We need a quadcopter that washes facades. Cleaning firms want to do walls and glass without ropes or lifting platforms, and we expect to sell about 200 a year. It carries 18.5 kg: either water in a drop-in tank or the same weight of hose hanging from the ground. The tank is a separate project. It goes in from above, rests on the frame at both sides and needs a clear opening of at least 230 x 210 mm. The jet is 7 litres a minute at 52 bar, aimed forwards past the rotors and switched from the ground. The drone has to hold its own distance from the wall.

Use the battery packs our customers already charge: 14 cells, 53.2 V, 20 Ah, 8.2 kg, 145.5 x 251 x 261 mm standing upright, plugged down onto their own socket. They give 180 A continuously and 300 A for 3 seconds. I want 9 minutes of work per pack, and a pack must not go in back to front.

Two people carry the drone from the van with the pack in and no water, so 35 kg at most. Open, it can be 2.5 m wide over the rotors. Folded, it must fit in 1.1 x 1.0 m and 0.75 m high, and folding is done by hand without tools. No single catch that comes undone in flight may let it fold. It will work in its own spray, in rain and with detergent about, so the electrics need to live with that.

---

**What four rotors have to lift**

I budget 25.5 kg ready to fly, pack included. With 18.5 kg of payload that is 44 kg, or 432 N, so each rotor hovers at 108 N. For gusts and control I want twice that, 216 N a rotor. This is the load case for everything between propeller and frame.

Hover power falls as the propeller grows. I take 915 mm, which needs 8.3 N m for 216 N at 4,000 rpm, and so 4.15 N m at 108 N. A 760 mm propeller would need 915/760 = 1.2 times the power, and 9 minutes is already tight. A 1,100 mm one would still fit in 2.5 m, but for the same lift the torque grows with the diameter, to 10 N m, which takes a heavier motor. From pivot to tip my blades measure 420 mm, so they lie back along a 460 mm arm without passing the hinge. Their strength and fatigue life at 4,000 rpm, in wet nylon, have still to be worked out.

The pieces add up to about 30.4 kg, though, so with a full load each rotor hovers at 120 N. The left rear one bears most. The pack and what else stands behind the middle add 7 N, and a ground hose adds 13 N, because its eye hangs 137 mm behind the rotors' middle and 45 mm to the left. These 140 N take 5.4 N m for as long as the drone hovers.

The motor is a direct-drive outrunner. With a stator 20 mm long it would be rated 4.3 N m, a fifth too little; at 28 mm it is rated 6 N m and weighs 0.3 kg more. Its controller holds the peak at 8.6 N m, which the frame is made for. A turned hub holds its stator and two sealed 6001 bearings. The lift passes from the bell to the shaft's head, down the shaft, and through a screw and washer to the bearings.

**An open frame round the tank**

The tank stands almost under the middle of the rotors, 11 mm from it, so the balance hardly moves as it empties. The pack stands behind it, electronics fill a box at each end, and the pump hangs below. A moulded shell would need large tools for 200 a year, and the tank would cut its middle out anyway. I choose a ladder: two aluminium rails of 25 x 40 x 1.5 mm box section, with a floor and a deck at each end.

With the weight in the middle and the lift at the ends, each rail sees up to 216 N x 623 mm = 135 N m at the tank's guide blocks. The section there, less its holes, has a modulus of about 1,820 mm³, which gives 74 MPa. That is under a third of the 240 MPa at which 6061-T6 yields, though fatigue at the rivet nuts' holes isn't worked out yet. There is room inside for cables.

Each arm ends in a milled socket between floor and deck. The lift's moment there is 216 N x 574 mm = 124 N m, which the two plates take as a couple of 3 kN, 42 mm apart. Bolts in clearance holes would slip, so two 10 mm spigots on each side of the socket sit in reamed holes. They bear at about 115 MPa, under half the 240 MPa at which their own 6061-T6 yields; the 2 mm plates are of stronger 7075-T6.

**Folding without hanging the lift on a latch**

An arm could fold on a level pin. Downwards, the rotor's axis would hang 460 mm below a joint 495 mm up, and the motor, 52 mm in radius, would strike the ground. Upwards, the full 99 N m at the joint (216 N x 460 mm) would pull on the latch. With an upright pin the hinge takes the lift, and the latch only stops the arm from swinging. The motor's 8.6 N m, 40 mm from the pin, puts 215 N on it.

If the two hinge bushes took all 99 N m alone, 17 mm apart, each would carry 5.9 kN. That is 54 MPa on the bush. The fork holds the pin with 2.5 kN at each end, 11 mm beyond the bushes' middles, which bends it to about 290 MPa; 420 stainless carries that in a 10 mm pin if hardened to yield above 1,000 MPa.

A sprung lever with a square hook is the first lock. An index plunger through the hinge is the second; it enters only when the arm is right home or stowed. One with a rest position could be left open unseen, so this one has none: it springs home by itself, and unlocking takes both hands. Alone, it would carry 8.6 N m at 9 mm radius, about 950 N, or 49 MPa in its 5 mm pin.

The arm is a 40 x 36 mm carbon tube. At the clamp's mouth it carries 82 N m, or 38 MPa. An aluminium tube of that size would add over 100 g an arm.

**Water**

52 bar at 7 L/min is 607 W in the water. The pump motor gives 2.8 N m at 3,000 rpm, 880 W, so the pump must be 69 % efficient. A bought three-plunger head with a relief valve suits this, on rubber mounts. A solenoid valve in the lance switches the jet close to the nozzle.

The jet pushes back with 0.117 kg/s x 102 m/s = 12 N, a tilt of under 3 degrees even when the tank is nearly empty. The nozzle sits about 0.86 m behind the front edge of the discs. A 25 degree fan rises 0.19 m over that distance from 245 mm above the ground, and passes well under blades at 598 mm. A lance that reached past the discs would bring the nozzle nearer the wall, but it would stick out of the folded package and weigh on the nose.

Four legs splayed 18 degrees give a 0.6 m track and keep the pump clear of the ground. Cross tubes between them carry the pump and lance.

**Current and wet electronics**

Hovering with a full load takes 4 x 34 A and the pump 19 A: 155 A against the pack's 180 A, but 175 A at 47 V. That is too close on an estimated weight, which must come down unless measured currents allow it. Four rotors at peak would ask for 304 A, so the flight controller holds them under 300 A, and after 3 s under 180 A.

Each end has a distribution board in a sealed bay: a moulded wall between floor and deck, a hood over the deck's window, foam gaskets, and split rubber entries round the leads. The link between the boards runs inside the right rail and the data line inside the left. One sheathed harness per arm is coiled in the tube, so that it pays out when the arm folds. Controllers are potted and sit in the motor pods, with fins in the downwash.

The pack's guide blocks stand 6 mm off its middle, so a reversed pack lands on the partition. Its socket floats on rubber and follows the pack.

**Making 200 a year**

Rails, members, legs and skids are sawn from stock and drilled in jigs. Plates are cut by laser. Sockets, clamps and pods are milled, because their bores and faces must line up. Small repeated fittings and the blades are moulded in glass-filled nylon, the two covers are thermoformed, and the rail guards and the receiver's stand are sintered in nylon powder. The pack's cradle and the pump's bracket are bent from aluminium sheet. Stators, magnet rings, bearings, arm tubes, pump, valve, pack and avionics are bought.

The frame is bolted up first, then the legs. Complete arms are pinned on, and the boards go in through the deck windows. Pump and lance follow, then covers, propellers and pack. For service, four screws release a cover and four more a hood. An arm comes off with one circlip and pin once its harness is unplugged.

**Where it stands against the brief**

- Payload 18.5 kg: met on paper with the tank, missed with a full hose. My tally of pieces is 30.4 kg rather than 25.5, an estimate still to be weighed; aluminium plates, the brass pump head, the sealed bays and the longer motors account for most of it. At about 48.9 kg the busiest motor gives 4.9 N m with the tank and 5.4 N m with the hose, within its 6 N m. For 3 s it can give 216/127 = 1.7 times its hover lift with the tank and 216/140 = 1.5 with the hose, not the twice I wanted: the drone must be lighter or its motors' peak higher. With the hose, that motor also draws 43 A, and 48 A once the pack is down to 47 V, through plugs rated 45 A. They must be larger; a lighter hose would spare them too.
- 9 minutes: not shown with the tank, which is empty in under 3 minutes. Washing through refills averages 119 A, so nine tenths of the charge last 9.1 minutes, without climbs or gusts; only less weight makes that safe. Missed with a full hose load throughout: 155 A empties 20 Ah in under 8 minutes, or in 7 if a tenth is kept for landing. Nine minutes then allow 120 A, so nearly 9 kg would have to go. Will the buyer accept a shorter flight on a full hose, or a lighter hose?
- Carrying weight: met, about 30 kg against 35, to be weighed.
- Open width: met, 2.20 m against 2.5.
- Folded: met, about 0.83 x 0.93 m and 0.64 m high, against 1.1 x 1.0 and 0.75.
- Folding by hand, no single catch: met, with two separate locks that both spring home by themselves. No sensor checks that they have, so a look at them belongs on the list before take-off. How hinge, faces and latch share the lift needs a load test.
- Tank opening: met, 264 mm long, and 242 mm wide between the guide blocks, against 230 x 210. The pump's suction hose crosses below, so the tank must stand up from rail level.
- Pack: met. It goes in one way round.
- Jet: flow met by the pump's rated 7 L/min. Its 52 bar leave nothing for losses in hose, valve and lance; these must be worked out, and pump and tip chosen to suit. Switching from the ground is by radio through the flight controller and the valve; cleaning strength at the wall to be tested.
- Distance from the wall: a radar behind the nose cover, to be tested.
- Spray, rain and detergent: to be tested.

Two more hazards stay open. The power leads disturb the compass, which the flight controller must be shown to correct from the pack's current. There is no wired emergency stop: the transmitter cuts the motors, and the pack's button cuts everything. Nobody should have to reach between the rotors for that button: if the radio link fails, or only a tenth of the charge is left, the flight controller shuts the jet, lands the drone and stops the rotors by itself. That is set before the first flight and tried on every drone. Whether the motors also need a cut-off that bypasses the flight controller must be settled before release.

The model below doesn't have larger plugs yet, nor a lower weight or higher motor peak, nor pump pressure to cover the losses, nor 9 minutes on a full hose. The plugs have to be settled before a full hose is flown, and weight, peak and pressure before release; the flight time on a full hose waits for the buyer.

design.py (build123d, millimetres) builds the pieces and their assembly, and ends with product, the parts list, where each made piece names the folder of its shop programs. Its other words: bodies: what moves as one, the first standing still; joins: how the copies of a body hold; joints: a tree, each at 0 in the pose drawn; stops: copies that meet at the end of a range; springs: their two ends; cables: drawn only; order: each copy with the way it comes from, and how far; show: about six seconds of the product at work; carries: the load of its use; yearly: how many are made in a year; spec: the ratings, loads, sizes and flows of such a product; drives: what moves each axis; tools: tool points with their payload; balances: it walks, flies, swims or balances. Part 1 of 5:

FILE: design.py
"""Facade washing quadcopter: an open ladder frame, four folding arms with direct-drive rotors
a plug-in battery, and a plunger pump with a lance between the legs. The nose points to -x."""

import functools
import math
from collections import defaultdict, namedtuple

from build123d import *


UP, DOWN = (Align.CENTER, Align.CENTER, Align.MIN), (Align.CENTER, Align.CENTER, Align.MAX)
PX, NX, PY, NY, PZ, NZ = (1, 0, 0), (-1, 0, 0), (0, 1, 0), (0, -1, 0), (0, 0, 1), (0, 0, -1)
SIDES = (-1, 1)  # left, right
PITCH = {3: 0.5, 4: 0.7, 5: 0.8, 6: 1.0, 10: 1.0}  # ISO metric coarse; M10 is fine
CLEAR = {3: 3.4, 4: 4.5, 5: 5.5, 6: 6.6}  # ISO 273 medium
LEAD_IN = 0.5
Hole = namedtuple("Hole", "kind d at along depth lead", defaults=(0,))  # kind: drill, flat, ream, bore, tap or blind tap


def sin(degrees):
    return math.sin(math.radians(degrees))


def cos(degrees):
    return math.cos(math.radians(degrees))


def tan(degrees):
    return math.tan(math.radians(degrees))


# ---------------------------------------------------------------- frame
FRAME_Z = 495  # middle of the rails, and the arms' axes
BOX_W, BOX_H, BOX_WALL, BOX_R = 25, 40, 1.5, 1.5  # stock box section of rails and members
RAIL_Y = 152.5
RAIL_IN, RAIL_OUT = RAIL_Y - BOX_W / 2, RAIL_Y + BOX_W / 2
RAIL_FROM, RAIL_TO, RAIL_MITRE = -232, 292, 40  # the mitred mouths let the cables turn inboard
PLATE_T = 2
FLOOR_Z, DECK_Z = FRAME_Z - BOX_H / 2 - PLATE_T, FRAME_Z + BOX_H / 2  # undersides of the plates
DECK_TOP = DECK_Z + PLATE_T
LEG_X = (-150, 230)
PARTITION_X, PARTITION_W = 134, 20
PARTITION_Z = DECK_Z - PARTITION_W / 2
CRUSH_SLEEVE = (5.3, 8, BOX_W)  # passes the outer wall of the rail and bears on the inner
FRAME_SLEEVE = (5.3, 8, BOX_H - BOX_WALL)  # likewise, from the deck to the lower wall of rails and members
SLEEVE_HOLE = 8.2
BATTERY_X, TANK_X = 197, -14
BATTERY_KEY = -6  # its guides stand off the middle, so that a reversed pack lands on the partition
BOLT_OUT = 6  # the rails' bolts stand outboard of the cable way
NUT_DZ = 12.5  # rivet nuts above and below the cable way in a rail
RIVET_NUT = {4: (6, 9, 10, 4.5, 4.7), 5: (7, 10, 12, 5.5, 5.6)}  # hole, head, length, thread, neck
RIVET_HEAD, CLOSED_NUT_END = 1, 4  # a closed nut is so much longer
MEMBER_BOLT_Y, CORNER_BOLT_Y, END_MEMBER_L, COVER_SCREW_Y = 46, 124, 120, 26
End = namedtuple("End", "way motor heading bay_x end_x tab_x waist_x rail_bolts cover_screw_x board_x")
NOSE = End(-1, (-637, 630), 128, -152.5, -362.5, -117, -214, (-208, -176, -125), -190, -296)
TAIL = End(1, (631, 643), 59, 267, 424.5, 197, 304, (205, 256, 281), 271, 356)
ENDS = (NOSE, TAIL)
WINDOW, PLATE_END_W, PLATE_R = (88, 170), 124, 5
FLOOR_WINDOW_X, FLOOR_WINDOW = -194, (40, 190)  # lightens the nose
GUIDE_W, GUIDE_T, GUIDE_H, GUIDE_WALL = 40, 18, 52, 2.5
GUIDE_FLOOR, GUIDE_LEAD = 3, (10, 5)  # the last leads a pack in from above
CRADLE_W, CRADLE_T, CRADLE_R, CRADLE_TOP, CRADLE_FLOOR = 94, 3, 3, 531, 332
CRADLE_WINDOW, CRADLE_PORT, CRADLE_PORT_X = (62, 378, 462), (20, 344, 370), 13  # width, from z, to z
CRADLE_DRAIN, CRADLE_LIP, CRADLE_PLAY = (58, 214), (60, 14), 0.3  # the lips hold the pack's foot fore and aft

# ---------------------------------------------------------------- landing gear
LEG_D, SKID_D, TUBE_WALL, SPLAY = 25, 20, 1.5, 18
SKID_Z, SKID_L, CROSS_Z = 15, 640, 205
SKID_X = sum(LEG_X) / 2
CROSS_Y = RAIL_Y + (FLOOR_Z - CROSS_Z) * tan(SPLAY)
LEG_SPAN, COLLAR_AT = (FLOOR_Z - SKID_Z) / cos(SPLAY), (FLOOR_Z - CROSS_Z) / cos(SPLAY)
TUBE_PLAY = 0.1  # clamp and socket bores over the tube
LEG_SOCKET_W, LEG_SOCKET_D, LEG_SOCKET_L, LEG_BLOCK, CHEEK_T, CHEEK_H = 32, 31, 48, 12, 5.5, 41
LEG_TOP, LEG_BOLT_AT = 8, 34  # down the leg's axis
FITTING_WALL, FITTING_RUN, FITTING_BOSS = 3, 36, 10
Fitting = namedtuple("Fitting", "run branch angle length ledge bolt_at play")
TEE, COLLAR = Fitting(SKID_D, LEG_D, 90, 46, 13, 33, 0.25), Fitting(LEG_D, SKID_D, 90 - SPLAY, 48, 19, 37, TUBE_PLAY)
COLLAR_GAP, COLLAR_DRAFT = 0.6, 1  # the bolts draw the two shells shut
CAP_D, CAP_L, CAP_END, CAP_GRIP = 30, 30, 4, 0.8

# ---------------------------------------------------------------- arms: x runs outward, the hinge lies at +y
ARM_L, ARM_D, ARM_BORE = 460, 40, 36  # from the fold's face to the rotor; carbon tube 40 x 36
FOLD_RANGE, PIN_Y, HINGE_D, LUG_R, LUG_BLEND = 130, 40, 10, 11, 5.1
FLANGE_W, FLANGE_H, FLANGE_R = 50, 48, 10
FORK_GAP, TONGUE_H, BUSH_D, BUSH_L, BUSH_FLANGE, BUSH_T = 30, 27.8, 12, 12, 18, 1
HEEL = (5, 8)  # the face on the tongue that ends the fold
POST_X, POST_Y, POST_W, FORK_R = 12, 48, 20, 2.5  # the post in the fork, which carries the lock and stops the heel
LOCK_D, LOCK_PIN, LOCK_TRAVEL, LOCK_HEX, LOCK_KNOB = 10, 5, 5, (12, 6), (21, 13)  # an index plunger, the second lock
LOCK_SEATS = {0: 5.2, 124: 7.4}  # angle of fold and hole: it enters only an arm that is right home, or one stowed at 118 to 130
SOCKET_MOUTH, CLAMP_MOUTH = 1, 2  # rounded where the harness slides
SPIGOT_X, SPIGOT_D, SPIGOT_H, SPIGOT_PLAY = (-103, -124), 10, 1.8, 0.03  # they take the arm's moment into floor and deck
SOCKET_L, SOCKET_HEAD, SOCKET_COLLAR, SOCKET_FLANGE, NECK_D, NECK_R = 134, 88, 4, 12, 44, 6
SOCKET_BOLTS, SOCKET_BOLT_Y, SCALLOP_R, SCALLOP_DEEP = (-97, -128), 21.4, 12, 4.5
SEAL_ID, SEAL_CORD, GROOVE_W, GROOVE_DEEP = 39, 2.5, 3.3, 2.15  # O-ring 39 x 2.5, squeezed 14 %
CATCH_L, CATCH_W, CATCH_TOP = 10, 20, 31
CLAMP_L, CLAMP_FLANGE, SLEEVE_D, TUBE_STOP, WAY_D = 80, 22, 46, 8, 34
RIB_W, RIB_Z, RIB_BLEND, SLIT_W = 16, 32, 6.5, 3
PINCH_X, PINCH_Z, LOCATE_X = (40, 68), -27, 15
LATCH_X, LATCH_Z, LATCH_PIN, LATCH_LIFT, LATCH_W, LATCH_PLAY = 15, 28.5, 4, 13, 20, 0.2
LATCH_EYE = 4.3  # the spring pin swells between the ears
EAR_W, EAR_L, EAR_TOP = 30, 14, 34
HOOK_Z, HOOK_ROOF, HOOK_NOSE, HOOK_PLAY, LEVER_TOP, LEVER_TAIL = 26, 33.6, -26, 0.15, 40, 80
SPRING_X, SPRING_D, SPRING_WIRE, SPRING_SEAT, SPRING_FOOT, SPRING_L, SPRING_FREE, SPRING_COILS = 42, 10, 1, 10.5, 22, 14, 18, 4
HINGE_HEAD_D, PIN_HEAD_H, PIN_PLAY, PIN_CENTRE = 14, 2.5, 0.04, 1.5  # the last is the depth of a 60 degree centre hole
CIRCLIP_GROOVE, CIRCLIP_SLOT, CIRCLIP_T, CIRCLIP_AT, HINGE_L = 9.6, 1.1, 1, FLANGE_H + 0.1, FLANGE_H + 3  # DIN 471 10 x 1

# ---------------------------------------------------------------- pods: the origin lies under the rotor
POD_HALF, POD_W, POD_TOP, POD_BOTTOM, POD_R, POD_COVE, POD_LAND = 42, 51, 26, -24, 50, 10, 3
POD_END, POD_TUBE_END, POD_LOCATE_X = -100, -40, -52
POD_EAR_W, POD_EAR_TOP, POD_EAR_END, POD_GROOVE, POD_GROOVE_Z = 24, 40, -56, 8, 32
POD_PINCH_X, POD_PINCH_Z, POD_KEEL = (-90, -68), 27.5, 26
POCKET_L, POCKET_W, POCKET_R, POCKET_TOP = 73, 46, 8.5, 22.5
PILOT_D, MOTOR_PCD, PHASE_X, PHASE_HOLE, PHASE_PITCH, BUSH_SQUEEZE = 34, 45, 30, 12, 3.8, 0.4
DRAIN_D, DRAIN_AT = 3, (30, 20.5)  # in the corners of the pod's floor
SINK_T, SINK_SCREW, FIN_FROM, FIN_TO, FIN_H, FIN_T, FIN_PITCH, FINS = 3, (38, 21), -26, 24, 17, 2, 7, 7
ESC_L, ESC_W, ESC_H, ESC_SCREW_X = 69, 36, 18, 30.5
ESC_SOCKETS = {"Controller": ((21, 12, 12), (12, -7, 0), 90), "Phase": ((20, 8, 10), (12, 12, 13), 90), "Lamp": ((7, 4.5, 8), (27, 16, 0), 180)}  # size, place on its top, angle
LENS_D, LENS_L, LENS_R, LENS_WALL, LENS_SEAT_D, LENS_SEAT, LENS_Z, LAMP_Z, LAMP_HOLE = 43, 24, 12, 2, 39, 2.5, -3, 2, 5
ARM_TUBE_L = ARM_L - TUBE_STOP + POD_TUBE_END

# ---------------------------------------------------------------- motors: z runs up from the pod's top
MOTOR_D, MOTOR_H, BASE_D, BASE_H, BASE_LAND = 104, 58, 96, 7, 2
BASE_FOOT, BASE_GAP = 55, 3  # the base stands clear of the pod, so that its vents breathe and drain
STATOR_D, STATOR_BORE, STACK_Z, STACK_H, SLOTS, POLES, AIR_GAP = 96, 50, 13, 28, 36, 42, 0.4
YOKE_D, TOOTH_W, SHOE_T, SHOE_W, COIL_END = 58, 3, 1.5, 6.4, 4
SHOULDER_D, COLUMN_D, COLUMN_H, HUB_BORE, PILOT_L = 54, 36, 48, 25, 2
HUB_RELIEF = (38, 11, 37)  # diameter, from, to
SHAFT_D, BEARING_D, BEARING_W, SHIM_T, SHAFT_HEAD_D, SHAFT_HEAD_H = 12, 28, 8, 1, 18, 3  # bearing 6001
SHAFT_END = 0.3  # stops short, so that its screw clamps shim, inner rings and spacer to the bell
BEARING_SEAT, JOURNAL_D = BEARING_D - 0.02, SHAFT_D - 0.01  # N7 and g6: the shaft slides in by hand
RING_Z, RING_H, RING_BORE, BOND = 10, 36, 100.6, 0.06
BELL_RIM, BELL_SPIGOT, BELL_SKIRT_D, BELL_HUB_D, BELL_ROOF_D = 4.5, 3, 95, 44, 60
VENTS, BELL_VENT, BASE_VENT = 6, (36, 16, 24), (34, 12, 26)  # radius, width, degrees
HUB_SCREW = 11  # half the square of the four screws

# ---------------------------------------------------------------- propellers: z runs up from the bell's top
PROP_D, PIVOT_X, ROOT_R, ROOT_T, ROOT_L, ROOT_W = 915, 37, 16, 14, 34, 31
EYE_D, EYE_BORE = 20, 8  # the knurled bush that is moulded into the root
CORE_SKIN = 3.6  # over the grooves that core out the root from below
CORES = [((8.5, 9.5), (124, 8.5), 3.4), ((13.5, 0), (132, -1), 4.8), ((8.5, -9.5), (118, -10.5), 3.4)]  # from, to, width
PEDESTAL_D, PEDESTAL_H, HUB_PLATE_T, BLOCK_HALF, HUB_POCKET = 42, 7, 4, 20.5, 22
WASHER_D, WASHER_T, PIN_SEAT = 26, 1, 3
PIN_D, PIN_HEAD_D, PIN_FLATS, PIN_THREAD, PIN_END, PIN_RELIEF = 8, 13, 11, 6, 9, (4.6, 2)  # blade pins
PIN_SHANK = HUB_PLATE_T + ROOT_T + 2 * WASHER_T + PIN_SEAT - 0.4  # stops short, so that the nut sets the blade's friction
HOLDER_TOP = PEDESTAL_H + HUB_PLATE_T + ROOT_T + 2 * WASHER_T
BLADE_Z = HOLDER_TOP - WASHER_T - ROOT_T / 2
BLADE = [  # radius, leading edge, trailing edge, thickness, angle of pitch, squareness; the root is cut from the first four
    (18, 19, -19, 18, 0, 1), (32, 19, -19, 18, 0, 1), (46, 18.5, -18.5, 17, 0, 1), (58, 16.5, -16.5, 15, 1, 0.9), (71, 15, -15.5, 12.8, 4, 0.8), (86, 15, -19.5, 12, 11, 0.4),
    (106, 17, -27, 10, 18, 0.1), (135, 21, -38, 7.3, 19.5, 0), (165, 24, -43, 5.8, 17.5, 0), (200, 23, -38, 5.5, 15.5, 0), (250, 21, -31, 4.8, 12.5, 0), (300, 19, -25, 4.2, 10.5, 0),
    (350, 17, -20, 3.6, 9.5, 0), (400, 14, -16, 3, 8.5, 0), (430, 11, -13, 2.6, 7.5, 0), (448, 8, -11, 2.2, 7.5, 0), (PROP_D / 2, 2, -9, 1.6, 7.5, 0)]  # 216 N for 8.3 N m at 4000 rpm
BLADE_EDGE, CAMBER = 0.9, 0.03

# ---------------------------------------------------------------- covers
COVER_WALL, COVER_RIM, COVER_CUT, COVER_DRAFT = 1.5, 470, 521, 3
COVER_GROMMET, PUMP_GROMMET = (8, 5, 12, 1.8, 1.5), (12, 8, 15, 3.5, 3)  # hole, bore, flange, its thickness, panel
COVER_OFF = RIVET_HEAD + COVER_GROMMET[3] + COVER_WALL  # from the frame to the cover's outside, at the screws
RIM_OFF = COVER_OFF + (FRAME_Z - COVER_RIM) * tan(COVER_DRAFT)
ARM_NOTCH_W, LEAD_NOTCH_W, LEAD_NOTCH_Z = 54, 44, 551
# Each row: its height at the first corner's x and its slope along x; then the corners (x, y, rounding) of the right half, from the bay outward.
NOSE_RIM = [(-176, 85, 25), (-138, 138, 8), (-138, RAIL_OUT + RIM_OFF, 8), (-214, RAIL_OUT + RIM_OFF, 14), (-283, 241, 18), (-364, 178, 24), (NOSE.end_x - BOX_W / 2 - RIM_OFF, 84, 40)]
NOSE_ROWS = [
    ((558, 0.11), [(-182, 85, 25), (-146, 135, 9), (-146, 164, 9), (-214, 164, 14), (-281, 214, 26), (-354, 166, 28), (-376, 82, 40)]),
    ((576, 0.15), [(-186, 84, 24), (-160, 126, 9), (-160, 157, 10), (-214, 156, 22), (-276, 172, 28), (-343, 144, 28), (-373, 78, 36)]),
    ((585, 0.18), [(-191, 80, 22), (-176, 110, 9), (-176, 138, 11), (-214, 136, 18), (-270, 134, 24), (-335, 114, 26), (-368, 68, 30)]),
    ((591, 0.21), [(-199, 66, 12), (-198, 78, 6), (-199, 92, 8), (-222, 91, 12), (-268, 90, 20), (-326, 82, 22), (-360, 56, 22)]),
    ((604, 0.27), [(-204, 34, 8), (-204, 45, 5), (-205, 56, 7), (-226, 58, 10), (-268, 60, 18), (-320, 58, 18), (-348, 42, 16)])]
TAIL_RIM = [(297, 66, 20), (256, 114, 8), (256, RAIL_OUT + RIM_OFF, 6), (290, RAIL_OUT + RIM_OFF, 9), (321, 197, 13), (417, 143, 34), (TAIL.end_x + BOX_W / 2 + RIM_OFF, 80, 24)]
TAIL_ROWS = [
    ((548, -0.11), [(302, 67, 20), (261, 115, 9), (261, 164, 8), (292, 164, 9), (324, 179, 18), (405, 132, 36), (437, 70, 34)]),
    ((566, -0.14), [(305, 67, 19), (264, 115, 9), (264, 150, 10), (294, 151, 13), (328, 150, 18), (394, 114, 32), (427, 62, 30)]),
    ((577, -0.15), [(309, 66, 18), (271, 111, 8), (272, 128, 10), (297, 126, 12), (330, 120, 16), (381, 94, 26), (410, 52, 24)]),
    ((584, -0.15), [(317, 62, 12), (297, 86, 6), (298, 100, 6), (316, 98, 8), (336, 88, 12), (366, 66, 18), (388, 38, 16)]),
    ((588, -0.14), [(329, 50, 7), (326, 61, 5), (327, 72, 5), (336, 69, 5), (345, 61, 5), (357, 46, 7), (368, 26, 7)])]
COVER_WAIST = 522  # the walls rise with their draft to here

# ---------------------------------------------------------------- battery and electronics
PACK_L, PACK_H, LID_L, LID_W, LID_H, PACK_BASE = 145.5, 261, 112, 251, 42, 38  # 14S 20 Ah plug-in pack
CASE_L, CASE_W, STRAP_RISE = 100, 246, 15
LID_TOP = CRADLE_FLOOR + PACK_H - STRAP_RISE
DOCK_TOP, DOCK_L, DOCK_W, DOCK_LEDGE = 546, 26, 74, 540
DOCK_Z = DECK_TOP + PUMP_GROMMET[3]  # the socket floats on two rubber mounts, and follows the pack
DOCK_FLOAT, DOCK_PLAY, DOCK_FLANGE = 1.5, 0.7, PUMP_GROMMET[4]  # the pack stands in its cradle, clear of the socket's top and ledge
AERIAL_AT, AERIAL_D, AERIAL_L, AERIAL_HOLE = (-326, 142), 9, 130, 6.5  # SMA bulkhead
FEED_D, LINK_D, HARNESS_D, PHASE_D, PUMP_LEAD_D, SIGNAL_D, THIN_D, CORE_D = 8.5, 7, 10, 3.5, 3.5, 3, 2, 1.5  # 6 AWG; jacketed 8 AWG; sheathed 12 AWG pair with CAN; 14 AWG
LANE_Y, LANE_BEND = 148, 3 * LINK_D  # the cable way in a rail
GUARD_T, GUARD_L, GUARD_H = 2.5, 7, 24  # on the rails' mitres

# ---------------------------------------------------------------- the two sealed bays: from the middle of the board, x runs away from the tank
BAY_FROM, BAY_TO, BAY_W, BAY_R, BAY_WALL, BAY_DRAFT, BAY_PEG = -73, 51, 214, 6, 1.5, 1, (2.5, 2.7)
RIM_W, RIM_T, GASKET_T, GASKET_GAP = 4, 2, 3, 2  # closed-cell foam, squeezed by a third
RIM_OUT = RIM_W - BAY_WALL
HOOD_L, HOOD_W, HOOD_R, HOOD_H, HOOD_EDGE = 100, 182, 14, (35, 27), 4
HOOD_Z, HOOD_SCREW, HOOD_EAR = DECK_TOP + GASKET_GAP, (38, 98), (12, 3)
BOARD_L, BOARD_W, BOARD_T, BOARD_R, BOARD_SCREW, STANDOFF_H = 84, 124, 2, 6, (36, 22), 10
BOARD_HOLE = 3.2
BOARD_Z = FLOOR_Z + PLATE_T + STANDOFF_H
BOARD_TOP = BOARD_Z + BOARD_T
TERMINAL_AT = [(26, 11), (26, -11)]  # plus, minus
MOTOR_SOCKET_AT, PUMP_SOCKET_AT, AUX_SOCKET_AT = [(-28, -46), (-28, 46)], (-2, 44), (-2, -46)
FUSE_AT, FUSE_CLIPS = [(7, -32), (7, 32)], (2.54, 17.1, 9.5)  # holes of the 6.3 x 32 clips, and how far they lie from the middle
SIGNAL_AT = {"arm a": (-20, -30), "arm b": (-20, 30), "trunk": (-36, 0), "controller": (-4, 0)}
TERMINAL_W, TERMINAL_H, TERMINAL_ROWS, LUG_T, LUG_L, LUG_W = 13, 12, 5, 2, 26, 12
HEADER, SIGNAL_PLUG_TOP = (9.9, 5.75, 7), 10  # JST XH, three ways
TERMINAL_PINS, XT90_PINS, XT60_PINS, XT30_PINS = (1.5, 2.54), (3.8, 10.9), (2.7, 7.2), (1.9, 5)  # holes and pitch of press-fit terminals and Amass sockets
XT90, XT60, XT30 = (20.8, 10.3, 22), (15.5, 8.1, 17), (10.2, 5.2, 13)  # Amass sockets: wide, high, long
TRAY_L, TRAY_W, TRAY_POST, TRAY_STUD = 80, 152, 25, 6
TRAY_Z = BOARD_TOP + TRAY_POST
TRAY_TOP, FOAM_T = TRAY_Z + PLATE_T, 2
ARM_ENTRY_AT, RAIL_ENTRY_X, HOOD_ENTRY_Z = (MOTOR_SOCKET_AT[0][0], BOARD_TOP + XT90[1] / 2), -56, HOOD_Z + 16
FLOOR_ENTRY_AT, ENTRY_LIP, COAX_UP, FEED_AT = (PUMP_SOCKET_AT[0], 88), 1.5, 8.5, (4.6, -5)
ENTRIES = {  # split rubber plates that seal and grip each lead: hole, panel, and the bores as (diameter, x, y)
    "Tail arm entry": (24, BAY_WALL, [(HARNESS_D, 0, 0)]), "Nose arm entry": (24, BAY_WALL, [(HARNESS_D, 0, 0), (THIN_D, 0, COAX_UP)]),
    "Link entry": (20, BAY_WALL, [(LINK_D, 0, s * (LINK_D + 0.4) / 2) for s in SIDES]), "Bus entry": (20, BAY_WALL, [(SIGNAL_D, 0, 0)]),
    "Feed entry": (24, BAY_WALL, [*[(FEED_D, s * FEED_AT[0], FEED_AT[1]) for s in SIDES], (SIGNAL_D, -FEED_AT[0], -FEED_AT[1])]),
    "Sensor entry": (24, BAY_WALL, [(THIN_D, s * FEED_AT[0], FEED_AT[1]) for s in SIDES]),
    "Floor entry": (20, PLATE_T, [*[(PUMP_LEAD_D, s * XT60_PINS[1] / 2, -3) for s in SIDES], *[(THIN_D, x, 4) for x in (-4, 0, 4)]])}
STAND_AT, STAND_H, STAND_D, STAND_T, STAND_SCREW = (-102, 130), 32, 18, 3, 24  # holds the compass in the cover's corner that is farthest from the power leads

# ---------------------------------------------------------------- washing kit
CARRIER_Y, CARRIER_W, CARRIER_OVER, SADDLE_L, SADDLE_W, SADDLE_T, SADDLE_H = 100, 10, 12, 18, 14, 3, 8
SADDLE_TOP = CROSS_Z + SKID_D / 2 + SADDLE_T
CARRIER_TOP = SADDLE_TOP + CARRIER_W
PUMP_Z, PUMP_D, PUMP_FROM, PUMP_FLANGE, HEAD_X, FOOT_Z = 235, 90, -102, 14, 46, 54
HEAD_FLANGE, HEAD_SCREWS = (78, 12), [(y, z) for y in (-30, 30) for z in (-17.5, 17.5)]
PUMP_FEET = [(x, y) for x in (-88, -8) for y in (-22, 22)]
BRACKET_T, BRACKET_R, BRACKET_SLOPE, BRACKET_TOP_Y, BRACKET_FOOT_Y = 3, 3, 60, 48, 108
BRACKET_Z = PUMP_Z + FOOT_Z + PUMP_GROMMET[3]
BRACKET_FROM, BRACKET_TO, STRAP_X, STRAP_W = -104, 88, -56, 16
BRACKET_BOLTS = [(STRAP_X, -CARRIER_Y), (-90, CARRIER_Y), (74, CARRIER_Y)]
LANCE_Y, LANCE_D, LANCE_BORE, POST_H, LANCE_THREAD, LANCE_CHAMFER = -58, 10, 7, 20, 10, 0.7
CLIP_SCREW, CLIP_END, CLIP_RUN, CLIP_WRAP = 13, 19, 5.34, 285  # P-clip: to the screw, to the end, straight rubber, its wrap
CLIP_T, CLIP_LINER, CLIP_W = 0.8, 1.5, 12
LANCE_Z = SADDLE_TOP + POST_H + LANCE_D / 2 + CLIP_LINER + CLIP_T
NOZZLE_X, NOZZLE_L, NOZZLE_HEX, HEX_AF = -192, 34, 14, 14
TIP_L, TIP_AF, TIP_THREAD, JET_D = 10, 11, 7, 1.2  # a 25 degree fan tip of size 045: 7 L/min at 52 bar
EIGHTH, QUARTER = (9.73, 0.907, 8.8), (13.16, 1.337, 11.8)  # G1/8 and G1/4: diameter, pitch, core
INLET_Y, INLET_SCREW, INLET_FLANGE, INLET_BARB, ANCHOR_Y = -96, 20, 4, (26, 29), -45  # coupling and hose eye hang under the partition
SWIVEL_AF, SWIVEL_L, SWIVEL_THREAD = 17, 16, 10
VALVE_X, VALVE_D, VALVE_L, VALVE_LIFT, WATERWAY = 107, 30, 38, 5, 4
UNION_X, UNION_HEX, UNION_SHANK, UNION_TAIL, TAIL_D = 192, 24, 50, 70, 7
TAIL_GROOVES, TAIL_GROOVE = (54, 59, 64), (6.2, 2)  # the crimped hose keys into them: diameter, width
OUTLET_Y, OUTLET_Z, OUTLET_L, INLET_PORT, INLET_TOP = 60, 0, 24, 50, 94  # on the pump, from its axis
KNOB_Z, GAUGE_AT, DRAIN_X = 35, (70, -10, -66), 36

# ---------------------------------------------------------------- washers and sleeves: bore, outside, height
THRUST_WASHER, SHIM = (5.3, 15, 1), (SHAFT_D + 0.1, 18, SHIM_T)
BEARING_SPACER = (12.2, 16, COLUMN_H - 2 * BEARING_W)
MOUNT_H = 2 * PUMP_GROMMET[3] + BRACKET_T
MOUNT_SLEEVE, MOUNT_WASHER, COVER_SLEEVE, LANCE_POST = (4.3, 8, MOUNT_H), (4.3, 16, 1.2), (4.2, 6, 5), (5.3, 10, POST_H)


# ================================================================ features that many pieces share
def facing(at, way, x=None):
    """The place at a point whose z axis points that way."""
    return Location(Plane(tuple(at), x_dir=x, z_dir=tuple(way)))


def rod(d, at, along, length, mode=Mode.ADD):
    with Locations(facing(at, along)):
        Cylinder(d / 2, length, align=UP, mode=mode)


def block(x, y, z, mode=Mode.ADD):
    """A box between two values on each axis."""
    with Locations((sum(x) / 2, sum(y) / 2, sum(z) / 2)):
        Box(abs(x[1] - x[0]), abs(y[1] - y[0]), abs(z[1] - z[0]), mode=mode)


def both(size):
    return -size / 2, size / 2


def cut_holes(holes):
    for hole in holes:
        rod(hole.d, hole.at, hole.along, hole.depth, Mode.SUBTRACT)
        if hole.kind == "blind tap":
            rod(hole.d - PITCH[hole.d], hole.at, hole.along, hole.depth + 3 * PITCH[hole.d], Mode.SUBTRACT)
        if hole.lead:
            with Locations(facing(hole.at, hole.along)):
                Cone(hole.d / 2 + hole.lead, hole.d / 2, hole.lead, align=UP, mode=Mode.SUBTRACT)


def handed(holes, hand):
    """The holes of a piece, or (hand -1) of its mirror image."""
    flip = lambda v: (v[0], hand * v[1], v[2])
    return [hole._replace(at=flip(hole.at), along=flip(hole.along)) for hole in holes]


def turned(points, mode=Mode.ADD):
    """Revolves an outline of (radius, z) about z."""
    with BuildSketch(Plane.XZ, mode=Mode.PRIVATE) as outline:
        Polygon(*points, align=None)
    revolve(outline.sketch, Axis.Z, mode=mode)


def hexagon(across, z, height, mode=Mode.ADD, rotation=0):
    with BuildSketch(Plane.XY.offset(z), mode=Mode.PRIVATE) as outline:
        RegularPolygon(across / 2, 6, major_radius=False, rotation=rotation)
    extrude(outline.sketch, height, mode=mode)


def slab(length, width, radius, z, height, at=(0, 0), mode=Mode.ADD):
    with BuildSketch(Plane.XY.offset(z), mode=Mode.PRIVATE) as outline:
        with Locations(at):
            RectangleRounded(length, width, radius)
    extrude(outline.sketch, height, mode=mode)


def corners_near(sketch, points, within=2):
    return [v for v in sketch.vertices() if any(math.dist((v.X, v.Y), p) < within for p in points)]


def tangent_from(point, radius):
    """Where a line from the point touches the circle about the origin, on the clockwise side."""
    angle = math.atan2(point[1], point[0]) - math.acos(radius / math.hypot(*point))
    return radius * math.cos(angle), radius * math.sin(angle)


def ring(bore, outside, height):
    with BuildPart() as part:
        Cylinder(outside / 2, height, align=UP)
        Cylinder(bore / 2, height, align=UP, mode=Mode.SUBTRACT)
    return part.part


def box_tube(width, height, start, end, holes=(), mitre=0):
    with BuildPart() as tube:
        with BuildSketch(Plane.YZ.offset(start - width)):
            RectangleRounded(width, height, BOX_R)
            Rectangle(width - 2 * BOX_WALL, height - 2 * BOX_WALL, mode=Mode.SUBTRACT)
        extrude(amount=end - start + 2 * width)
        with BuildSketch():
            lean = width * tan(mitre)
            Polygon((start - lean, -width), (end + lean, -width), (end - lean, width), (start + lean, width), align=None)
        extrude(amount=height, both=True, mode=Mode.INTERSECT)
        cut_holes(holes)
    return tube.part


def round_tube(d, wall, start, end, holes=()):
    with BuildPart() as tube:
        rod(d, (start, 0, 0), PX, end - start)
        rod(d - 2 * wall, (start, 0, 0), PX, end - start, Mode.SUBTRACT)
        cut_holes(holes)
    return tube.part


def across(d, x, size, way=NZ, y=0, z=0):
    """A drilled hole right through a tube of that size that lies along x."""
    return Hole("drill", d, (x, y - way[1] * size / 2, z - way[2] * size / 2), way, size)


# ================================================================ frame
def sleeved(d, x, y=0):
    """A bolt's hole down through a rail or member, opened out in the top wall for its sleeve."""
    return [across(CLEAR[d], x, BOX_H, y=y), Hole("drill", SLEEVE_HOLE, (x, y, BOX_H / 2), NZ, BOX_WALL)]


RAIL_NUTS = [(x, z) for x in (TANK_X, BATTERY_X + BATTERY_KEY) for z in (-NUT_DZ, NUT_DZ)]
LEFT_RAIL_HOLES = [
    *[hole for end in ENDS for x in end.rail_bolts for hole in sleeved(5, x, -BOLT_OUT)],
    across(CLEAR[5], PARTITION_X, BOX_W, PY, z=PARTITION_Z - FRAME_Z), Hole("drill", SLEEVE_HOLE, (PARTITION_X, -BOX_W / 2, PARTITION_Z - FRAME_Z), PY, BOX_WALL),
    *[Hole("drill", RIVET_NUT[5][0], (x, -BOX_W / 2, z), PY, BOX_WALL) for x in LEG_X for z in (-NUT_DZ, NUT_DZ)],
    *[Hole("drill", RIVET_NUT[4][0], (end.cover_screw_x, -BOX_W / 2, 0), PY, BOX_WALL) for end in ENDS],
    *[Hole("drill", RIVET_NUT[5][0], (x, BOX_W / 2, z), NY, BOX_WALL) for x, z in RAIL_NUTS]]
RIGHT_RAIL_HOLES = handed(LEFT_RAIL_HOLES, -1)
PARTITION_NUTS = [*[(4, INLET_Y + s * INLET_SCREW) for s in SIDES], (5, ANCHOR_Y)]
PARTITION_HOLES = [Hole("drill", RIVET_NUT[d][0], (y, 0, -PARTITION_W / 2), PZ, BOX_WALL) for d, y in PARTITION_NUTS]
MEMBER_HOLES = [hole for s in SIDES for hole in sleeved(4, s * MEMBER_BOLT_Y)]
BAY_MEMBER_HOLES = [*MEMBER_HOLES, *[hole for s in SIDES for hole in sleeved(5, s * CORNER_BOLT_Y)]]
END_MEMBER_HOLES = [*MEMBER_HOLES, *[Hole("drill", RIVET_NUT[4][0], (s * COVER_SCREW_Y, -BOX_W / 2, 0), PY, BOX_WALL) for s in SIDES]]


def make_left_rail():
    return box_tube(BOX_W, BOX_H, RAIL_FROM, RAIL_TO, LEFT_RAIL_HOLES, RAIL_MITRE)


def make_right_rail():
    return box_tube(BOX_W, BOX_H, RAIL_FROM, RAIL_TO, RIGHT_RAIL_HOLES, -RAIL_MITRE)


def make_bay_member():
    return box_tube(BOX_W, BOX_H, -RAIL_IN, RAIL_IN, BAY_MEMBER_HOLES)


def make_end_member():
    return box_tube(BOX_W, BOX_H, *both(END_MEMBER_L), END_MEMBER_HOLES)


def make_partition():
    return box_tube(PARTITION_W, PARTITION_W, -RAIL_IN, RAIL_IN, PARTITION_HOLES)


def make_frame_sleeve():
    return ring(*FRAME_SLEEVE)


def beside_arm(end, x, y, side=1):
    """The plan position of a point given from the fold of that end's arm; y counts toward the bay."""
    along, aside = x - ARM_L, y * end.way
    return (end.motor[0] + along * cos(end.heading) - aside * sin(end.heading),
            side * (end.motor[1] + along * sin(end.heading) + aside * cos(end.heading)))


def socket_bolts(end):
    return [beside_arm(end, x, s * SOCKET_BOLT_Y, side) for side in SIDES for x in SOCKET_BOLTS for s in SIDES]


def spigot_holes(end):
    return [Hole("ream", SPIGOT_D, (*beside_arm(end, x, 0, side), PLATE_T), NZ, PLATE_T) for side in SIDES for x in SPIGOT_X]


def rail_bolts(end):
    """Through the rails, and through the bay member close beside them."""
    return [(x, s * y) for s in SIDES for x, y in [*[(x, RAIL_Y + BOLT_OUT) for x in end.rail_bolts], (end.bay_x, CORNER_BOLT_Y)]]


def member_bolts(x):
    return [(x, s * MEMBER_BOLT_Y) for s in SIDES]


def four(half, x=0):
    return [(x + a * half[0], b * half[1]) for a in SIDES for b in SIDES]


def in_bay(end, points):
    return [(end.board_x + end.way * x, end.way * y) for x, y in points]


def frame_plate(end, extra, window_x=0, window=()):
    """Floor or deck of the box that ties two arms to the rails."""
    inner, outer, edge = end.bay_x - end.way * BOX_W / 2, end.end_x + end.way * BOX_W / 2, -SOCKET_HEAD - 1
    reach = SOCKET_BOLT_Y + 7.5
    half = [(inner, RAIL_IN), (end.tab_x, RAIL_IN), (end.tab_x, RAIL_OUT), (end.waist_x, RAIL_OUT),
            beside_arm(end, edge, reach), beside_arm(end, edge, -reach), (outer - end.way * 32, RAIL_IN - 22), (outer, PLATE_END_W / 2)]
    with BuildPart() as plate:
        with BuildSketch() as outline:
            Polygon(*[*half, *[(x, -y) for x, y in half[::-1]]][::-end.way], align=None)
            fillet(outline.vertices(), PLATE_R)
            if window:
                with Locations((window_x, 0)):
                    RectangleRounded(*window, 2 * PLATE_R, mode=Mode.SUBTRACT)
            holes = [(CLEAR[4], socket_bolts(end) + member_bolts(end.bay_x) + member_bolts(end.end_x)), (CLEAR[5], rail_bolts(end)), *extra]
            for d, points in holes:
                with Locations(*points):
                    Circle(d / 2, mode=Mode.SUBTRACT)
        extrude(amount=PLATE_T, dir=PZ)
        cut_holes(spigot_holes(end))
    return plate.part


AERIALS = [(AERIAL_AT[0], s * AERIAL_AT[1]) for s in SIDES]
BAY_PEGS = [(BAY_FROM + BAY_WALL - RIM_W / 2, 0), (BAY_TO - BAY_WALL + RIM_W / 2, 0)]
STAND_SCREWS = in_bay(NOSE, [(STAND_AT[0] + s * STAND_SCREW, STAND_AT[1]) for s in SIDES])


def floor_holes(end):
    return [(CLEAR[3], in_bay(end, four(BOARD_SCREW))), (BAY_PEG[1], in_bay(end, BAY_PEGS))]


def make_nose_floor():
    return frame_plate(NOSE, [*floor_holes(NOSE), (AERIAL_HOLE, AERIALS), (ENTRIES["Floor entry"][0], in_bay(NOSE, [FLOOR_ENTRY_AT]))], FLOOR_WINDOW_X, FLOOR_WINDOW)


def make_nose_deck():
    return frame_plate(NOSE, [(RIVET_NUT[4][0], in_bay(NOSE, four(HOOD_SCREW)) + STAND_SCREWS)], NOSE.board_x, WINDOW)


def make_tail_floor():
    return frame_plate(TAIL, floor_holes(TAIL))


def make_tail_deck():
    return frame_plate(TAIL, [(RIVET_NUT[4][0], in_bay(TAIL, four(HOOD_SCREW)))], TAIL.board_x, WINDOW)


def make_rail_guard():
    """A shoe on the inner wall's mitre, round which the leads turn inboard. The origin is the middle of their bend."""
    inner = RAIL_IN - LANE_Y + LANE_BEND
    radius, edge = inner + BOX_WALL + GUARD_T, RAIL_TO - BOX_W / 2 * tan(RAIL_MITRE) - TAIL.board_x - RAIL_ENTRY_X + LANE_BEND
    with BuildPart() as guard:
        with BuildSketch():
            Circle(radius)
            with Locations((1, inner - 2 * GUARD_T)):
                Rectangle(radius, radius, align=(Align.MIN, Align.MIN), mode=Mode.INTERSECT)
            Polygon((-GUARD_L, inner), (1, inner), (1, radius), (-GUARD_L, radius), align=None)
            Polygon((-GUARD_L, inner - 0.1), (edge, inner - 0.1), (edge + (BOX_WALL + 0.1) * tan(RAIL_MITRE), inner + BOX_WALL), (-GUARD_L, inner + BOX_WALL), align=None, mode=Mode.SUBTRACT)
        extrude(amount=GUARD_H / 2, both=True)
    return guard.part


TRAY_SLOT_X, TRAY_SLOT_W, TRAY_SLOTS = -28, 8, [(0, 64), (-60, 18), (60, 18)]  # the ways down for the avionics' leads: y, length


def make_avionics_tray():
    with BuildPart() as tray:
        with BuildSketch():
            RectangleRounded(TRAY_L, TRAY_W, 2 * PLATE_R)
            for y, length in TRAY_SLOTS:
                with Locations((TRAY_SLOT_X, y)):
                    SlotOverall(length, TRAY_SLOT_W, rotation=90, mode=Mode.SUBTRACT)
            with Locations(*four(BOARD_SCREW)):
                Circle(CLEAR[3] / 2, mode=Mode.SUBTRACT)
        extrude(amount=PLATE_T)
    return tray.part


def bent_strip(path, thickness, radius, start, end):
    """Sheet bent along a path of (y, z) in the middle of its thickness, from x = start to end."""
    with BuildPart(mode=Mode.PRIVATE) as strip:
        with BuildSketch(Plane.YZ.offset(start)):
            with BuildLine():
                FilletPolyline(*path, radius=radius + thickness / 2)
            trace(line_width=thickness)
        extrude(amount=end - start, dir=PX)
    return strip.part


CRADLE_Y = RAIL_IN - RIVET_HEAD  # its outer faces
CRADLE_PATH = [(s * (CRADLE_Y - CRADLE_T / 2), z) for s, z in ((-1, CRADLE_TOP), (-1, CRADLE_FLOOR - CRADLE_T / 2), (1, CRADLE_FLOOR - CRADLE_T / 2), (1, CRADLE_TOP))]
LIP_PATH = [(s * (CASE_L / 2 + CRADLE_PLAY + CRADLE_T / 2), CRADLE_FLOOR + z) for s, z in ((-1, CRADLE_LIP[1]), (-1, -CRADLE_T / 2), (1, -CRADLE_T / 2), (1, CRADLE_LIP[1]))]
CRADLE_CUTS = [(0, *CRADLE_WINDOW), *[(s * CRADLE_PORT_X, *CRADLE_PORT) for s in SIDES]]


def make_battery_cradle():
    with BuildPart() as cradle:
        add(bent_strip(CRADLE_PATH, CRADLE_T, CRADLE_R, *both(CRADLE_W)))
        add(bent_strip(LIP_PATH, CRADLE_T, CRADLE_R, *both(CRADLE_LIP[0])), rotation=(0, 0, 90))
        with BuildSketch(Plane.XZ):
            for x, width, low, high in CRADLE_CUTS:
                with Locations((x, (low + high) / 2)):
                    RectangleRounded(width, high - low, PLATE_R)
            with Locations(*[(BATTERY_KEY, FRAME_Z + s * NUT_DZ) for s in SIDES]):
                Circle(CLEAR[5] / 2)
        extrude(amount=RAIL_IN, both=True, mode=Mode.SUBTRACT)
        slab(*CRADLE_DRAIN, PLATE_R, CRADLE_FLOOR - CRADLE_T, CRADLE_T, mode=Mode.SUBTRACT)
    return cradle.part


def make_guide_block():
    """Runs in the channel of battery or tank. A tub that stands on its floor, with a lead-in at each end; y is upright."""
    with BuildPart() as guide:
        for inset, z, mode in ((0, 0, Mode.ADD), (GUIDE_WALL, GUIDE_FLOOR, Mode.SUBTRACT)):
            with BuildSketch(Plane.XY.offset(z)):
                RectangleRounded(GUIDE_W - 2 * inset, GUIDE_H - 2 * inset, 8 - inset)
            extrude(amount=GUIDE_T - z, taper=1 if mode == Mode.ADD else -1, mode=mode)
        with BuildSketch(Plane.YZ):
            half = [(GUIDE_H / 2, 0), (GUIDE_H / 2, GUIDE_T - GUIDE_LEAD[1]), (GUIDE_H / 2 - GUIDE_LEAD[0], GUIDE_T)]
            Polygon(*half, *[(-y, z) for y, z in half[::-1]], align=None)
        extrude(amount=GUIDE_W, both=True, mode=Mode.INTERSECT)
        cut_holes([Hole("drill", CLEAR[5], (0, s * NUT_DZ, 0), PZ, GUIDE_FLOOR) for s in SIDES])
    return guide.part


# ================================================================ landing gear
LEG_AXIS = Vector(0, sin(SPLAY), -cos(SPLAY))  # from the right-hand socket's seat down to the skid
CHEEK_Y = BOX_W / 2 + RIVET_HEAD  # the cheek bears on the rivet nuts
LEG_SOCKET_HOLES = [
    *[Hole("drill", CLEAR[5], (0, CHEEK_Y + CHEEK_T, PLATE_T + BOX_H / 2 + s * NUT_DZ), NY, CHEEK_T) for s in SIDES],
    Hole("bore", LEG_D + TUBE_PLAY, tuple(LEG_AXIS * LEG_SOCKET_L), tuple(-LEG_AXIS), LEG_SOCKET_L - LEG_TOP, LEAD_IN)]
LEG_SOCKET_CROSS = [Hole("drill", CLEAR[4], tuple(LEG_AXIS * LEG_BOLT_AT + Vector(LEG_SOCKET_D / 2, 0, 0)), NX, LEG_SOCKET_D)]
LEG_SOCKET_IN, LEG_SOCKET_OUT = -BOX_W / 2, CHEEK_Y + CHEEK_T


def make_leg_socket():
    under = lambda y: (y, y * tan(SPLAY) - LEG_BLOCK / cos(SPLAY))
    with BuildPart() as socket:
        with BuildSketch(Plane.YZ):
            Polygon(under(LEG_SOCKET_IN), under(LEG_SOCKET_OUT), (LEG_SOCKET_OUT, CHEEK_H), (CHEEK_Y, CHEEK_H), (CHEEK_Y, 0), (LEG_SOCKET_IN, 0), align=None)
        extrude(amount=LEG_SOCKET_W / 2, both=True)
        rod(LEG_SOCKET_D, LEG_AXIS * LEG_BLOCK, LEG_AXIS, LEG_SOCKET_L - LEG_BLOCK)
        cut_holes(LEG_SOCKET_HOLES + LEG_SOCKET_CROSS)
    return socket.part


LEG_HOLES = [across(CLEAR[4], LEG_BOLT_AT, LEG_D), across(CLEAR[4], COLLAR_AT, LEG_D), across(CLEAR[4], LEG_SPAN - TEE.bolt_at, LEG_D, PY)]
SKID_HOLES = [across(CLEAR[4], x - SKID_X, SKID_D) for x in LEG_X]
LANCE_POST_Y = LANCE_Y + CLIP_SCREW
CROSS_TUBE_HOLES = [*[across(CLEAR[4], s * (CROSS_Y - COLLAR.bolt_at), SKID_D, PY) for s in SIDES],
                    *[across(CLEAR[5], y, SKID_D) for y in (-CARRIER_Y, LANCE_POST_Y, CARRIER_Y)]]
SKID_HALF, CROSS_HALF = SKID_L / 2 - CAP_END, CROSS_Y - COLLAR.ledge


def make_leg():
    return round_tube(LEG_D, TUBE_WALL, LEG_TOP, LEG_SPAN - TEE.ledge, LEG_HOLES)


def make_skid():
    return round_tube(SKID_D, TUBE_WALL, -SKID_HALF, SKID_HALF, SKID_HOLES)


def make_cross_tube():
    return round_tube(SKID_D, TUBE_WALL, -CROSS_HALF, CROSS_HALF, CROSS_TUBE_HOLES)


def branch_way(kind):
    return Vector(cos(kind.angle), sin(kind.angle), 0)


def fitting_bolts(kind):
    """Where each cross bolt stands, and the height of its boss."""
    return [(Vector(), kind.run / 2 + FITTING_WALL + 1), (branch_way(kind) * kind.bolt_at, kind.branch / 2 + FITTING_WALL + 1)]


def fitting_bores(kind):
    """The run, the branch's socket and the core behind it: diameter, start, direction."""
    way = branch_way(kind)
    return [(kind.run + kind.play, Vector(), Vector(PX)), (kind.run + kind.play, Vector(), Vector(NX)),
            (kind.branch + kind.play, way * kind.ledge, way), (min(kind.run, kind.branch) - 3, Vector(), way)]


def fitting_blank(kind):
    way, wide = branch_way(kind), kind.branch + 2 * FITTING_WALL
    with BuildPart(mode=Mode.PRIVATE) as blank:
        rod(kind.run + 2 * FITTING_WALL, (-FITTING_RUN / 2, 0, 0), PX, FITTING_RUN)
        with Locations(facing((0, 0, 0), way, PZ)):
            Cone(min(wide, kind.run + 2 * FITTING_WALL) / 2 - 1, wide / 2, kind.ledge, align=UP)
        rod(wide, way * kind.ledge, way, kind.length - kind.ledge)
        for at, high in fitting_bolts(kind):
            for s in SIDES:
                with Locations(facing(at, (0, 0, s))):
                    Cone(FITTING_BOSS / 2 + 1, FITTING_BOSS / 2, high, align=UP)
    return blank.part


def tube_fitting(kind):
    """A moulded tee: one tube runs through along x, the other ends on a ledge in the branch."""
    with BuildPart() as fitting:
        add(fitting_blank(kind))
        for d, start, way in fitting_bores(kind):
            rod(d, start, way, kind.length, Mode.SUBTRACT)
        for at, high in fitting_bolts(kind):
            rod(CLEAR[4], at + Vector(0, 0, high), NZ, 2 * high, Mode.SUBTRACT)
    return fitting.part


def make_skid_tee():
    return tube_fitting(TEE)


def collar_shell(hand):
    """Half of the clamp that joins a cross tube to a leg; its ends are drafted from the split."""
    way, wide = branch_way(COLLAR), COLLAR.run + 2 * FITTING_WALL + 1
    with BuildPart() as shell:
        add(tube_fitting(COLLAR))
        split(bisect_by=Plane.XY.offset(COLLAR_GAP / 2), keep=Keep.TOP)
        for at, out in ((way * COLLAR.length, way), *[(Vector(s * FITTING_RUN / 2, 0, 0), Vector(s, 0, 0)) for s in SIDES]):
            rod(wide, at, out + Vector(0, 0, tan(COLLAR_DRAFT)), 1, Mode.SUBTRACT)
        if hand < 0:
            mirror(about=Plane.XY, mode=Mode.REPLACE)
    return shell.part


def make_leg_collar_a():
    return collar_shell(1)


def make_leg_collar_b():
    return collar_shell(-1)


def make_skid_cap():
    inner, outer = (SKID_D - CAP_GRIP) / 2, CAP_D / 2
    with BuildPart() as cap:
        turned([(0, CAP_END), (0, 0), (inner, 0), (inner, CAP_END - CAP_L + 1), (inner + 1, CAP_END - CAP_L), (outer - 2, CAP_END - CAP_L),
                (outer, CAP_END - CAP_L + 8), (outer, CAP_END)])
        fillet(cap.edges().group_by(Axis.Z)[-1], 3)
    return cap.part


def make_saddle():
    """Gives a flat seat on a cross tube, which runs along y below it."""
    with BuildPart() as saddle:
        with BuildSketch(Plane.XY.offset(-SADDLE_H)):
            RectangleRounded(SADDLE_L, SADDLE_W, 2)
        extrude(amount=SADDLE_H, taper=2)
        rod(SKID_D, (0, -SADDLE_W, -SADDLE_T - SKID_D / 2), PY, 2 * SADDLE_W, Mode.SUBTRACT)
        rod(CLEAR[5], (0, 0, 0), NZ, SADDLE_H, Mode.SUBTRACT)
    return saddle.part


# ================================================================ folds
def pin_polar(radius, angle, aside=0):
    return radius * cos(angle) - aside * sin(angle), PIN_Y + radius * sin(angle) + aside * cos(angle)


def lug_outline(way, root):
    """A hinge lug in plan: round the pin, back to the flange's side at x = way * root, and blended into the fold's face."""
    side = FLANGE_W / 2
    touch = tangent_from((-root, side - PIN_Y), LUG_R)
    with BuildSketch(mode=Mode.PRIVATE) as lug:
        with Locations((0, PIN_Y)):
            Circle(LUG_R)
        Polygon(*[(0, 0), (way * root, 0), (way * root, side), (-way * touch[0], PIN_Y + touch[1]), (0, PIN_Y)][::way], align=None)
        fillet(corners_near(lug, [(0, PIN_Y - LUG_R)], 0.1), LUG_BLEND)
    return lug.sketch


SOCKET_HOLES = [
    *[Hole("drill", CLEAR[4], (x, s * SOCKET_BOLT_Y, BOX_H / 2), NZ, BOX_H) for x in SOCKET_BOLTS for s in SIDES],
    Hole("ream", BUSH_D, (0, PIN_Y, TONGUE_H / 2), NZ, TONGUE_H, LEAD_IN), Hole("lead", BUSH_D, (0, PIN_Y, -TONGUE_H / 2), PZ, LEAD_IN, LEAD_IN),
    Hole("flat", ARM_BORE, (0, 0, 0), NX, SOCKET_L)]
LOCK_HOLES = [Hole("drill", d, (*pin_polar(POST_X, angle), 0), (-cos(angle), -sin(angle), 0), POST_X - BUSH_D / 3) for angle, d in LOCK_SEATS.items()]
GROOVE_D = SEAL_ID + 0.2 + GROOVE_W  # its middle; the ring is stretched on


def round_mouth(piece, d, radius):
    fillet([edge for edge in piece.edges().filter_by(GeomType.CIRCLE) if abs(edge.radius - d / 2) + abs(edge.arc_center.X) < 0.01], radius)

def arm_socket(hand):
    toe = pin_polar(POST_X, FOLD_RANGE, HEEL[0])
    touch = tangent_from((toe[0], toe[1] - PIN_Y), LUG_R)
    heel = [(0, PIN_Y), (touch[0], PIN_Y + touch[1]), toe, pin_polar(POST_X, FOLD_RANGE, HEEL[1]), (-SOCKET_FLANGE, PIN_Y - LUG_R)]
    with BuildPart() as socket:
        with BuildSketch(Plane.YZ):
            RectangleRounded(FLANGE_W, FLANGE_H, FLANGE_R)
        extrude(amount=-SOCKET_HEAD / 2)
        block((-SOCKET_HEAD, -SOCKET_HEAD / 2), both(FLANGE_W), both(FLANGE_H))
        extrude(lug_outline(-1, SOCKET_FLANGE + 4), TONGUE_H / 2, both=True)
        with BuildSketch() as groove:  # leaves a round neck between collar and flange
            with Locations((-SOCKET_FLANGE, NECK_D / 2)):
                RectangleRounded(SOCKET_HEAD - SOCKET_COLLAR - SOCKET_FLANGE, FLANGE_W, NECK_R, align=(Align.MAX, Align.MIN))
        revolve(axis=Axis.X, mode=Mode.SUBTRACT)
        with BuildSketch():
            Polygon(*heel, align=None)
        extrude(amount=TONGUE_H / 2, both=True)
        with BuildSketch() as shank:  # lies between floor and deck
            with Locations((-SOCKET_HEAD, 0)):
                Rectangle(SOCKET_L - SOCKET_HEAD, FLANGE_W, align=(Align.MAX, Align.CENTER))
            fillet(shank.vertices().group_by(Axis.X)[0], 3)
            with Locations(*[(sum(SOCKET_BOLTS) / 2, s * (FLANGE_W / 2 + SCALLOP_R - SCALLOP_DEEP)) for s in SIDES]):
                Circle(SCALLOP_R, mode=Mode.SUBTRACT)
        extrude(amount=BOX_H / 2, both=True)
        with BuildSketch():
            with Locations(*[(x, 0) for x in SPIGOT_X]):
                Circle((SPIGOT_D - SPIGOT_PLAY) / 2)
        extrude(amount=BOX_H / 2 + SPIGOT_H, both=True)
        chamfer([edge for edge in socket.edges().filter_by(GeomType.CIRCLE) if edge.arc_center.X < -SOCKET_HEAD and abs(edge.arc_center.Z) > BOX_H / 2 + 1], LEAD_IN)
        block((-CATCH_L, 0), both(CATCH_W), (0, CATCH_TOP))
        cut_holes(SOCKET_HOLES + LOCK_HOLES)
        round_mouth(socket, ARM_BORE, SOCKET_MOUTH)
        with BuildSketch(Plane.YZ):
            Circle((GROOVE_D + GROOVE_W) / 2)
            Circle((GROOVE_D - GROOVE_W) / 2, mode=Mode.SUBTRACT)
        extrude(amount=-GROOVE_DEEP, mode=Mode.SUBTRACT)
        if hand < 0:
            mirror(about=Plane.XZ, mode=Mode.REPLACE)
    return socket.part


def make_arm_socket_a():
    return arm_socket(1)


def make_arm_socket_b():
    return arm_socket(-1)


def sleeve_outline(plane, rib_w, rib_z, keel_z):
    """A tube clamp's section: a blended rib for the pinch screws on one side, a flat keel on the other."""
    way, r = math.copysign(1, rib_z), SLEEVE_D / 2
    touch = tangent_from((RIB_W / 2, abs(keel_z)), r)
    with BuildSketch(mode=Mode.PRIVATE) as section:
        Circle(r)
        with Locations((0, rib_z / 2)):
            Rectangle(rib_w, abs(rib_z))
        fillet(corners_near(section, [(s * rib_w / 2, way * math.sqrt(r * r - rib_w * rib_w / 4)) for s in SIDES], 0.1), RIB_BLEND)
        keel = [(touch[0], -way * touch[1]), (RIB_W / 2, keel_z), (-RIB_W / 2, keel_z), (-touch[0], -way * touch[1]), (0, 0)]
        Polygon(*keel[::-int(way)], align=None)
    return plane * section.sketch


CLAMP_HOLES = [
    Hole("bore", ARM_D + TUBE_PLAY, (CLAMP_L, 0, 0), NX, CLAMP_L - TUBE_STOP, LEAD_IN), Hole("flat", WAY_D, (CLAMP_L, 0, 0), NX, CLAMP_L),
    Hole("ream", HINGE_D, (0, PIN_Y, FLANGE_H / 2), NZ, FLANGE_H, LEAD_IN),
    Hole("flat", SPRING_SEAT, (SPRING_X, 0, FLANGE_H / 2), NZ, FLANGE_H / 2 - SPRING_FOOT),
    Hole("tap", LOCK_D, (CLAMP_FLANGE, PIN_Y, 0), NX, CLAMP_FLANGE - POST_X),
    Hole("tap", 4, (LOCATE_X, 0, -RIB_Z), PZ, RIB_Z - ARM_D / 2 + 1),
    Hole("drill", LATCH_PIN, (LATCH_X, EAR_W / 2, LATCH_Z), NY, EAR_W),
    *[hole for x in PINCH_X for hole in (Hole("flat", 8, (x, RIB_W, PINCH_Z), NY, RIB_W / 2), Hole("drill", CLEAR[4], (x, RIB_W / 2, PINCH_Z), NY, (RIB_W - SLIT_W) / 2),
                                         Hole("tap", 4, (x, -SLIT_W / 2, PINCH_Z), NY, RIB_W / 2))]]
SLIT_FROM = CLAMP_FLANGE + SLIT_W


def fold_clamp(hand):
    with BuildPart() as clamp:
        with BuildSketch(Plane.YZ) as flange:
            Rectangle(FLANGE_W, FLANGE_H)
            fillet(flange.vertices().group_by(Axis.X)[0], FLANGE_R)
        extrude(amount=CLAMP_FLANGE)
        block((0, CLAMP_FLANGE), both(RIB_W + 2), (-RIB_Z, 0))
        extrude(sleeve_outline(Plane.YZ.offset(CLAMP_FLANGE), RIB_W, -RIB_Z, FLANGE_H / 2), CLAMP_L - CLAMP_FLANGE, dir=PX)
        extrude(lug_outline(1, CLAMP_FLANGE), FLANGE_H / 2, both=True)
        block((POST_X, CLAMP_FLANGE), (FLANGE_W / 2, POST_Y), both(POST_W))
        with BuildSketch(Plane.XZ.offset(-FLANGE_W / 2)):  # the fork
            with Locations((POST_X, 0)):
                RectangleRounded(PIN_Y, FORK_GAP, FORK_R, align=(Align.MAX, Align.CENTER))
        extrude(amount=-PIN_Y, mode=Mode.SUBTRACT)
        for s in SIDES:
            block((LATCH_X - EAR_L / 2, LATCH_X + EAR_L / 2), (s * (LATCH_W / 2 + LATCH_PLAY), s * EAR_W / 2), (FLANGE_H / 2, EAR_TOP))
        cut_holes(CLAMP_HOLES)
        round_mouth(clamp, WAY_D, CLAMP_MOUTH)
        with BuildSketch(Plane.XY.offset(-RIB_Z)):
            SlotCenterPoint((CLAMP_L, 0), (SLIT_FROM, 0), SLIT_W)
        extrude(amount=RIB_Z / 2, mode=Mode.SUBTRACT)
        if hand < 0:
            mirror(about=Plane.XZ, mode=Mode.REPLACE)
    return clamp.part


def make_fold_clamp_a():
    return fold_clamp(1)


def make_fold_clamp_b():
    return fold_clamp(-1)


def pin_outline(d, head_d, length, tip):
    """A pin with a thin head above z = 0 and a centre hole in its end; tip is the outline from that end to the plain shank."""
    head = head_d / 2
    return [(0, PIN_CENTRE - length), (PIN_CENTRE * tan(30), -length), *tip, ((d - PIN_PLAY) / 2, 0), (head, 0), (head, PIN_HEAD_H - LEAD_IN), (head - LEAD_IN, PIN_HEAD_H), (0, PIN_HEAD_H)]


HINGE_R = (HINGE_D - PIN_PLAY) / 2
FOLD_PIN = pin_outline(HINGE_D, HINGE_HEAD_D, HINGE_L, [(HINGE_R - LEAD_IN, -HINGE_L), (HINGE_R, LEAD_IN - HINGE_L)])


def make_fold_pin():
    with BuildPart() as pin:
        turned(FOLD_PIN)
        fillet(pin.edges().filter_by(GeomType.CIRCLE).filter_by_position(Axis.Z, -0.1, 0.1).sort_by(SortBy.RADIUS)[0], LEAD_IN)
        with Locations((0, 0, -CIRCLIP_AT - CIRCLIP_SLOT)):
            add(ring(CIRCLIP_GROOVE, HINGE_HEAD_D, CIRCLIP_SLOT), mode=Mode.SUBTRACT)
    return pin.part
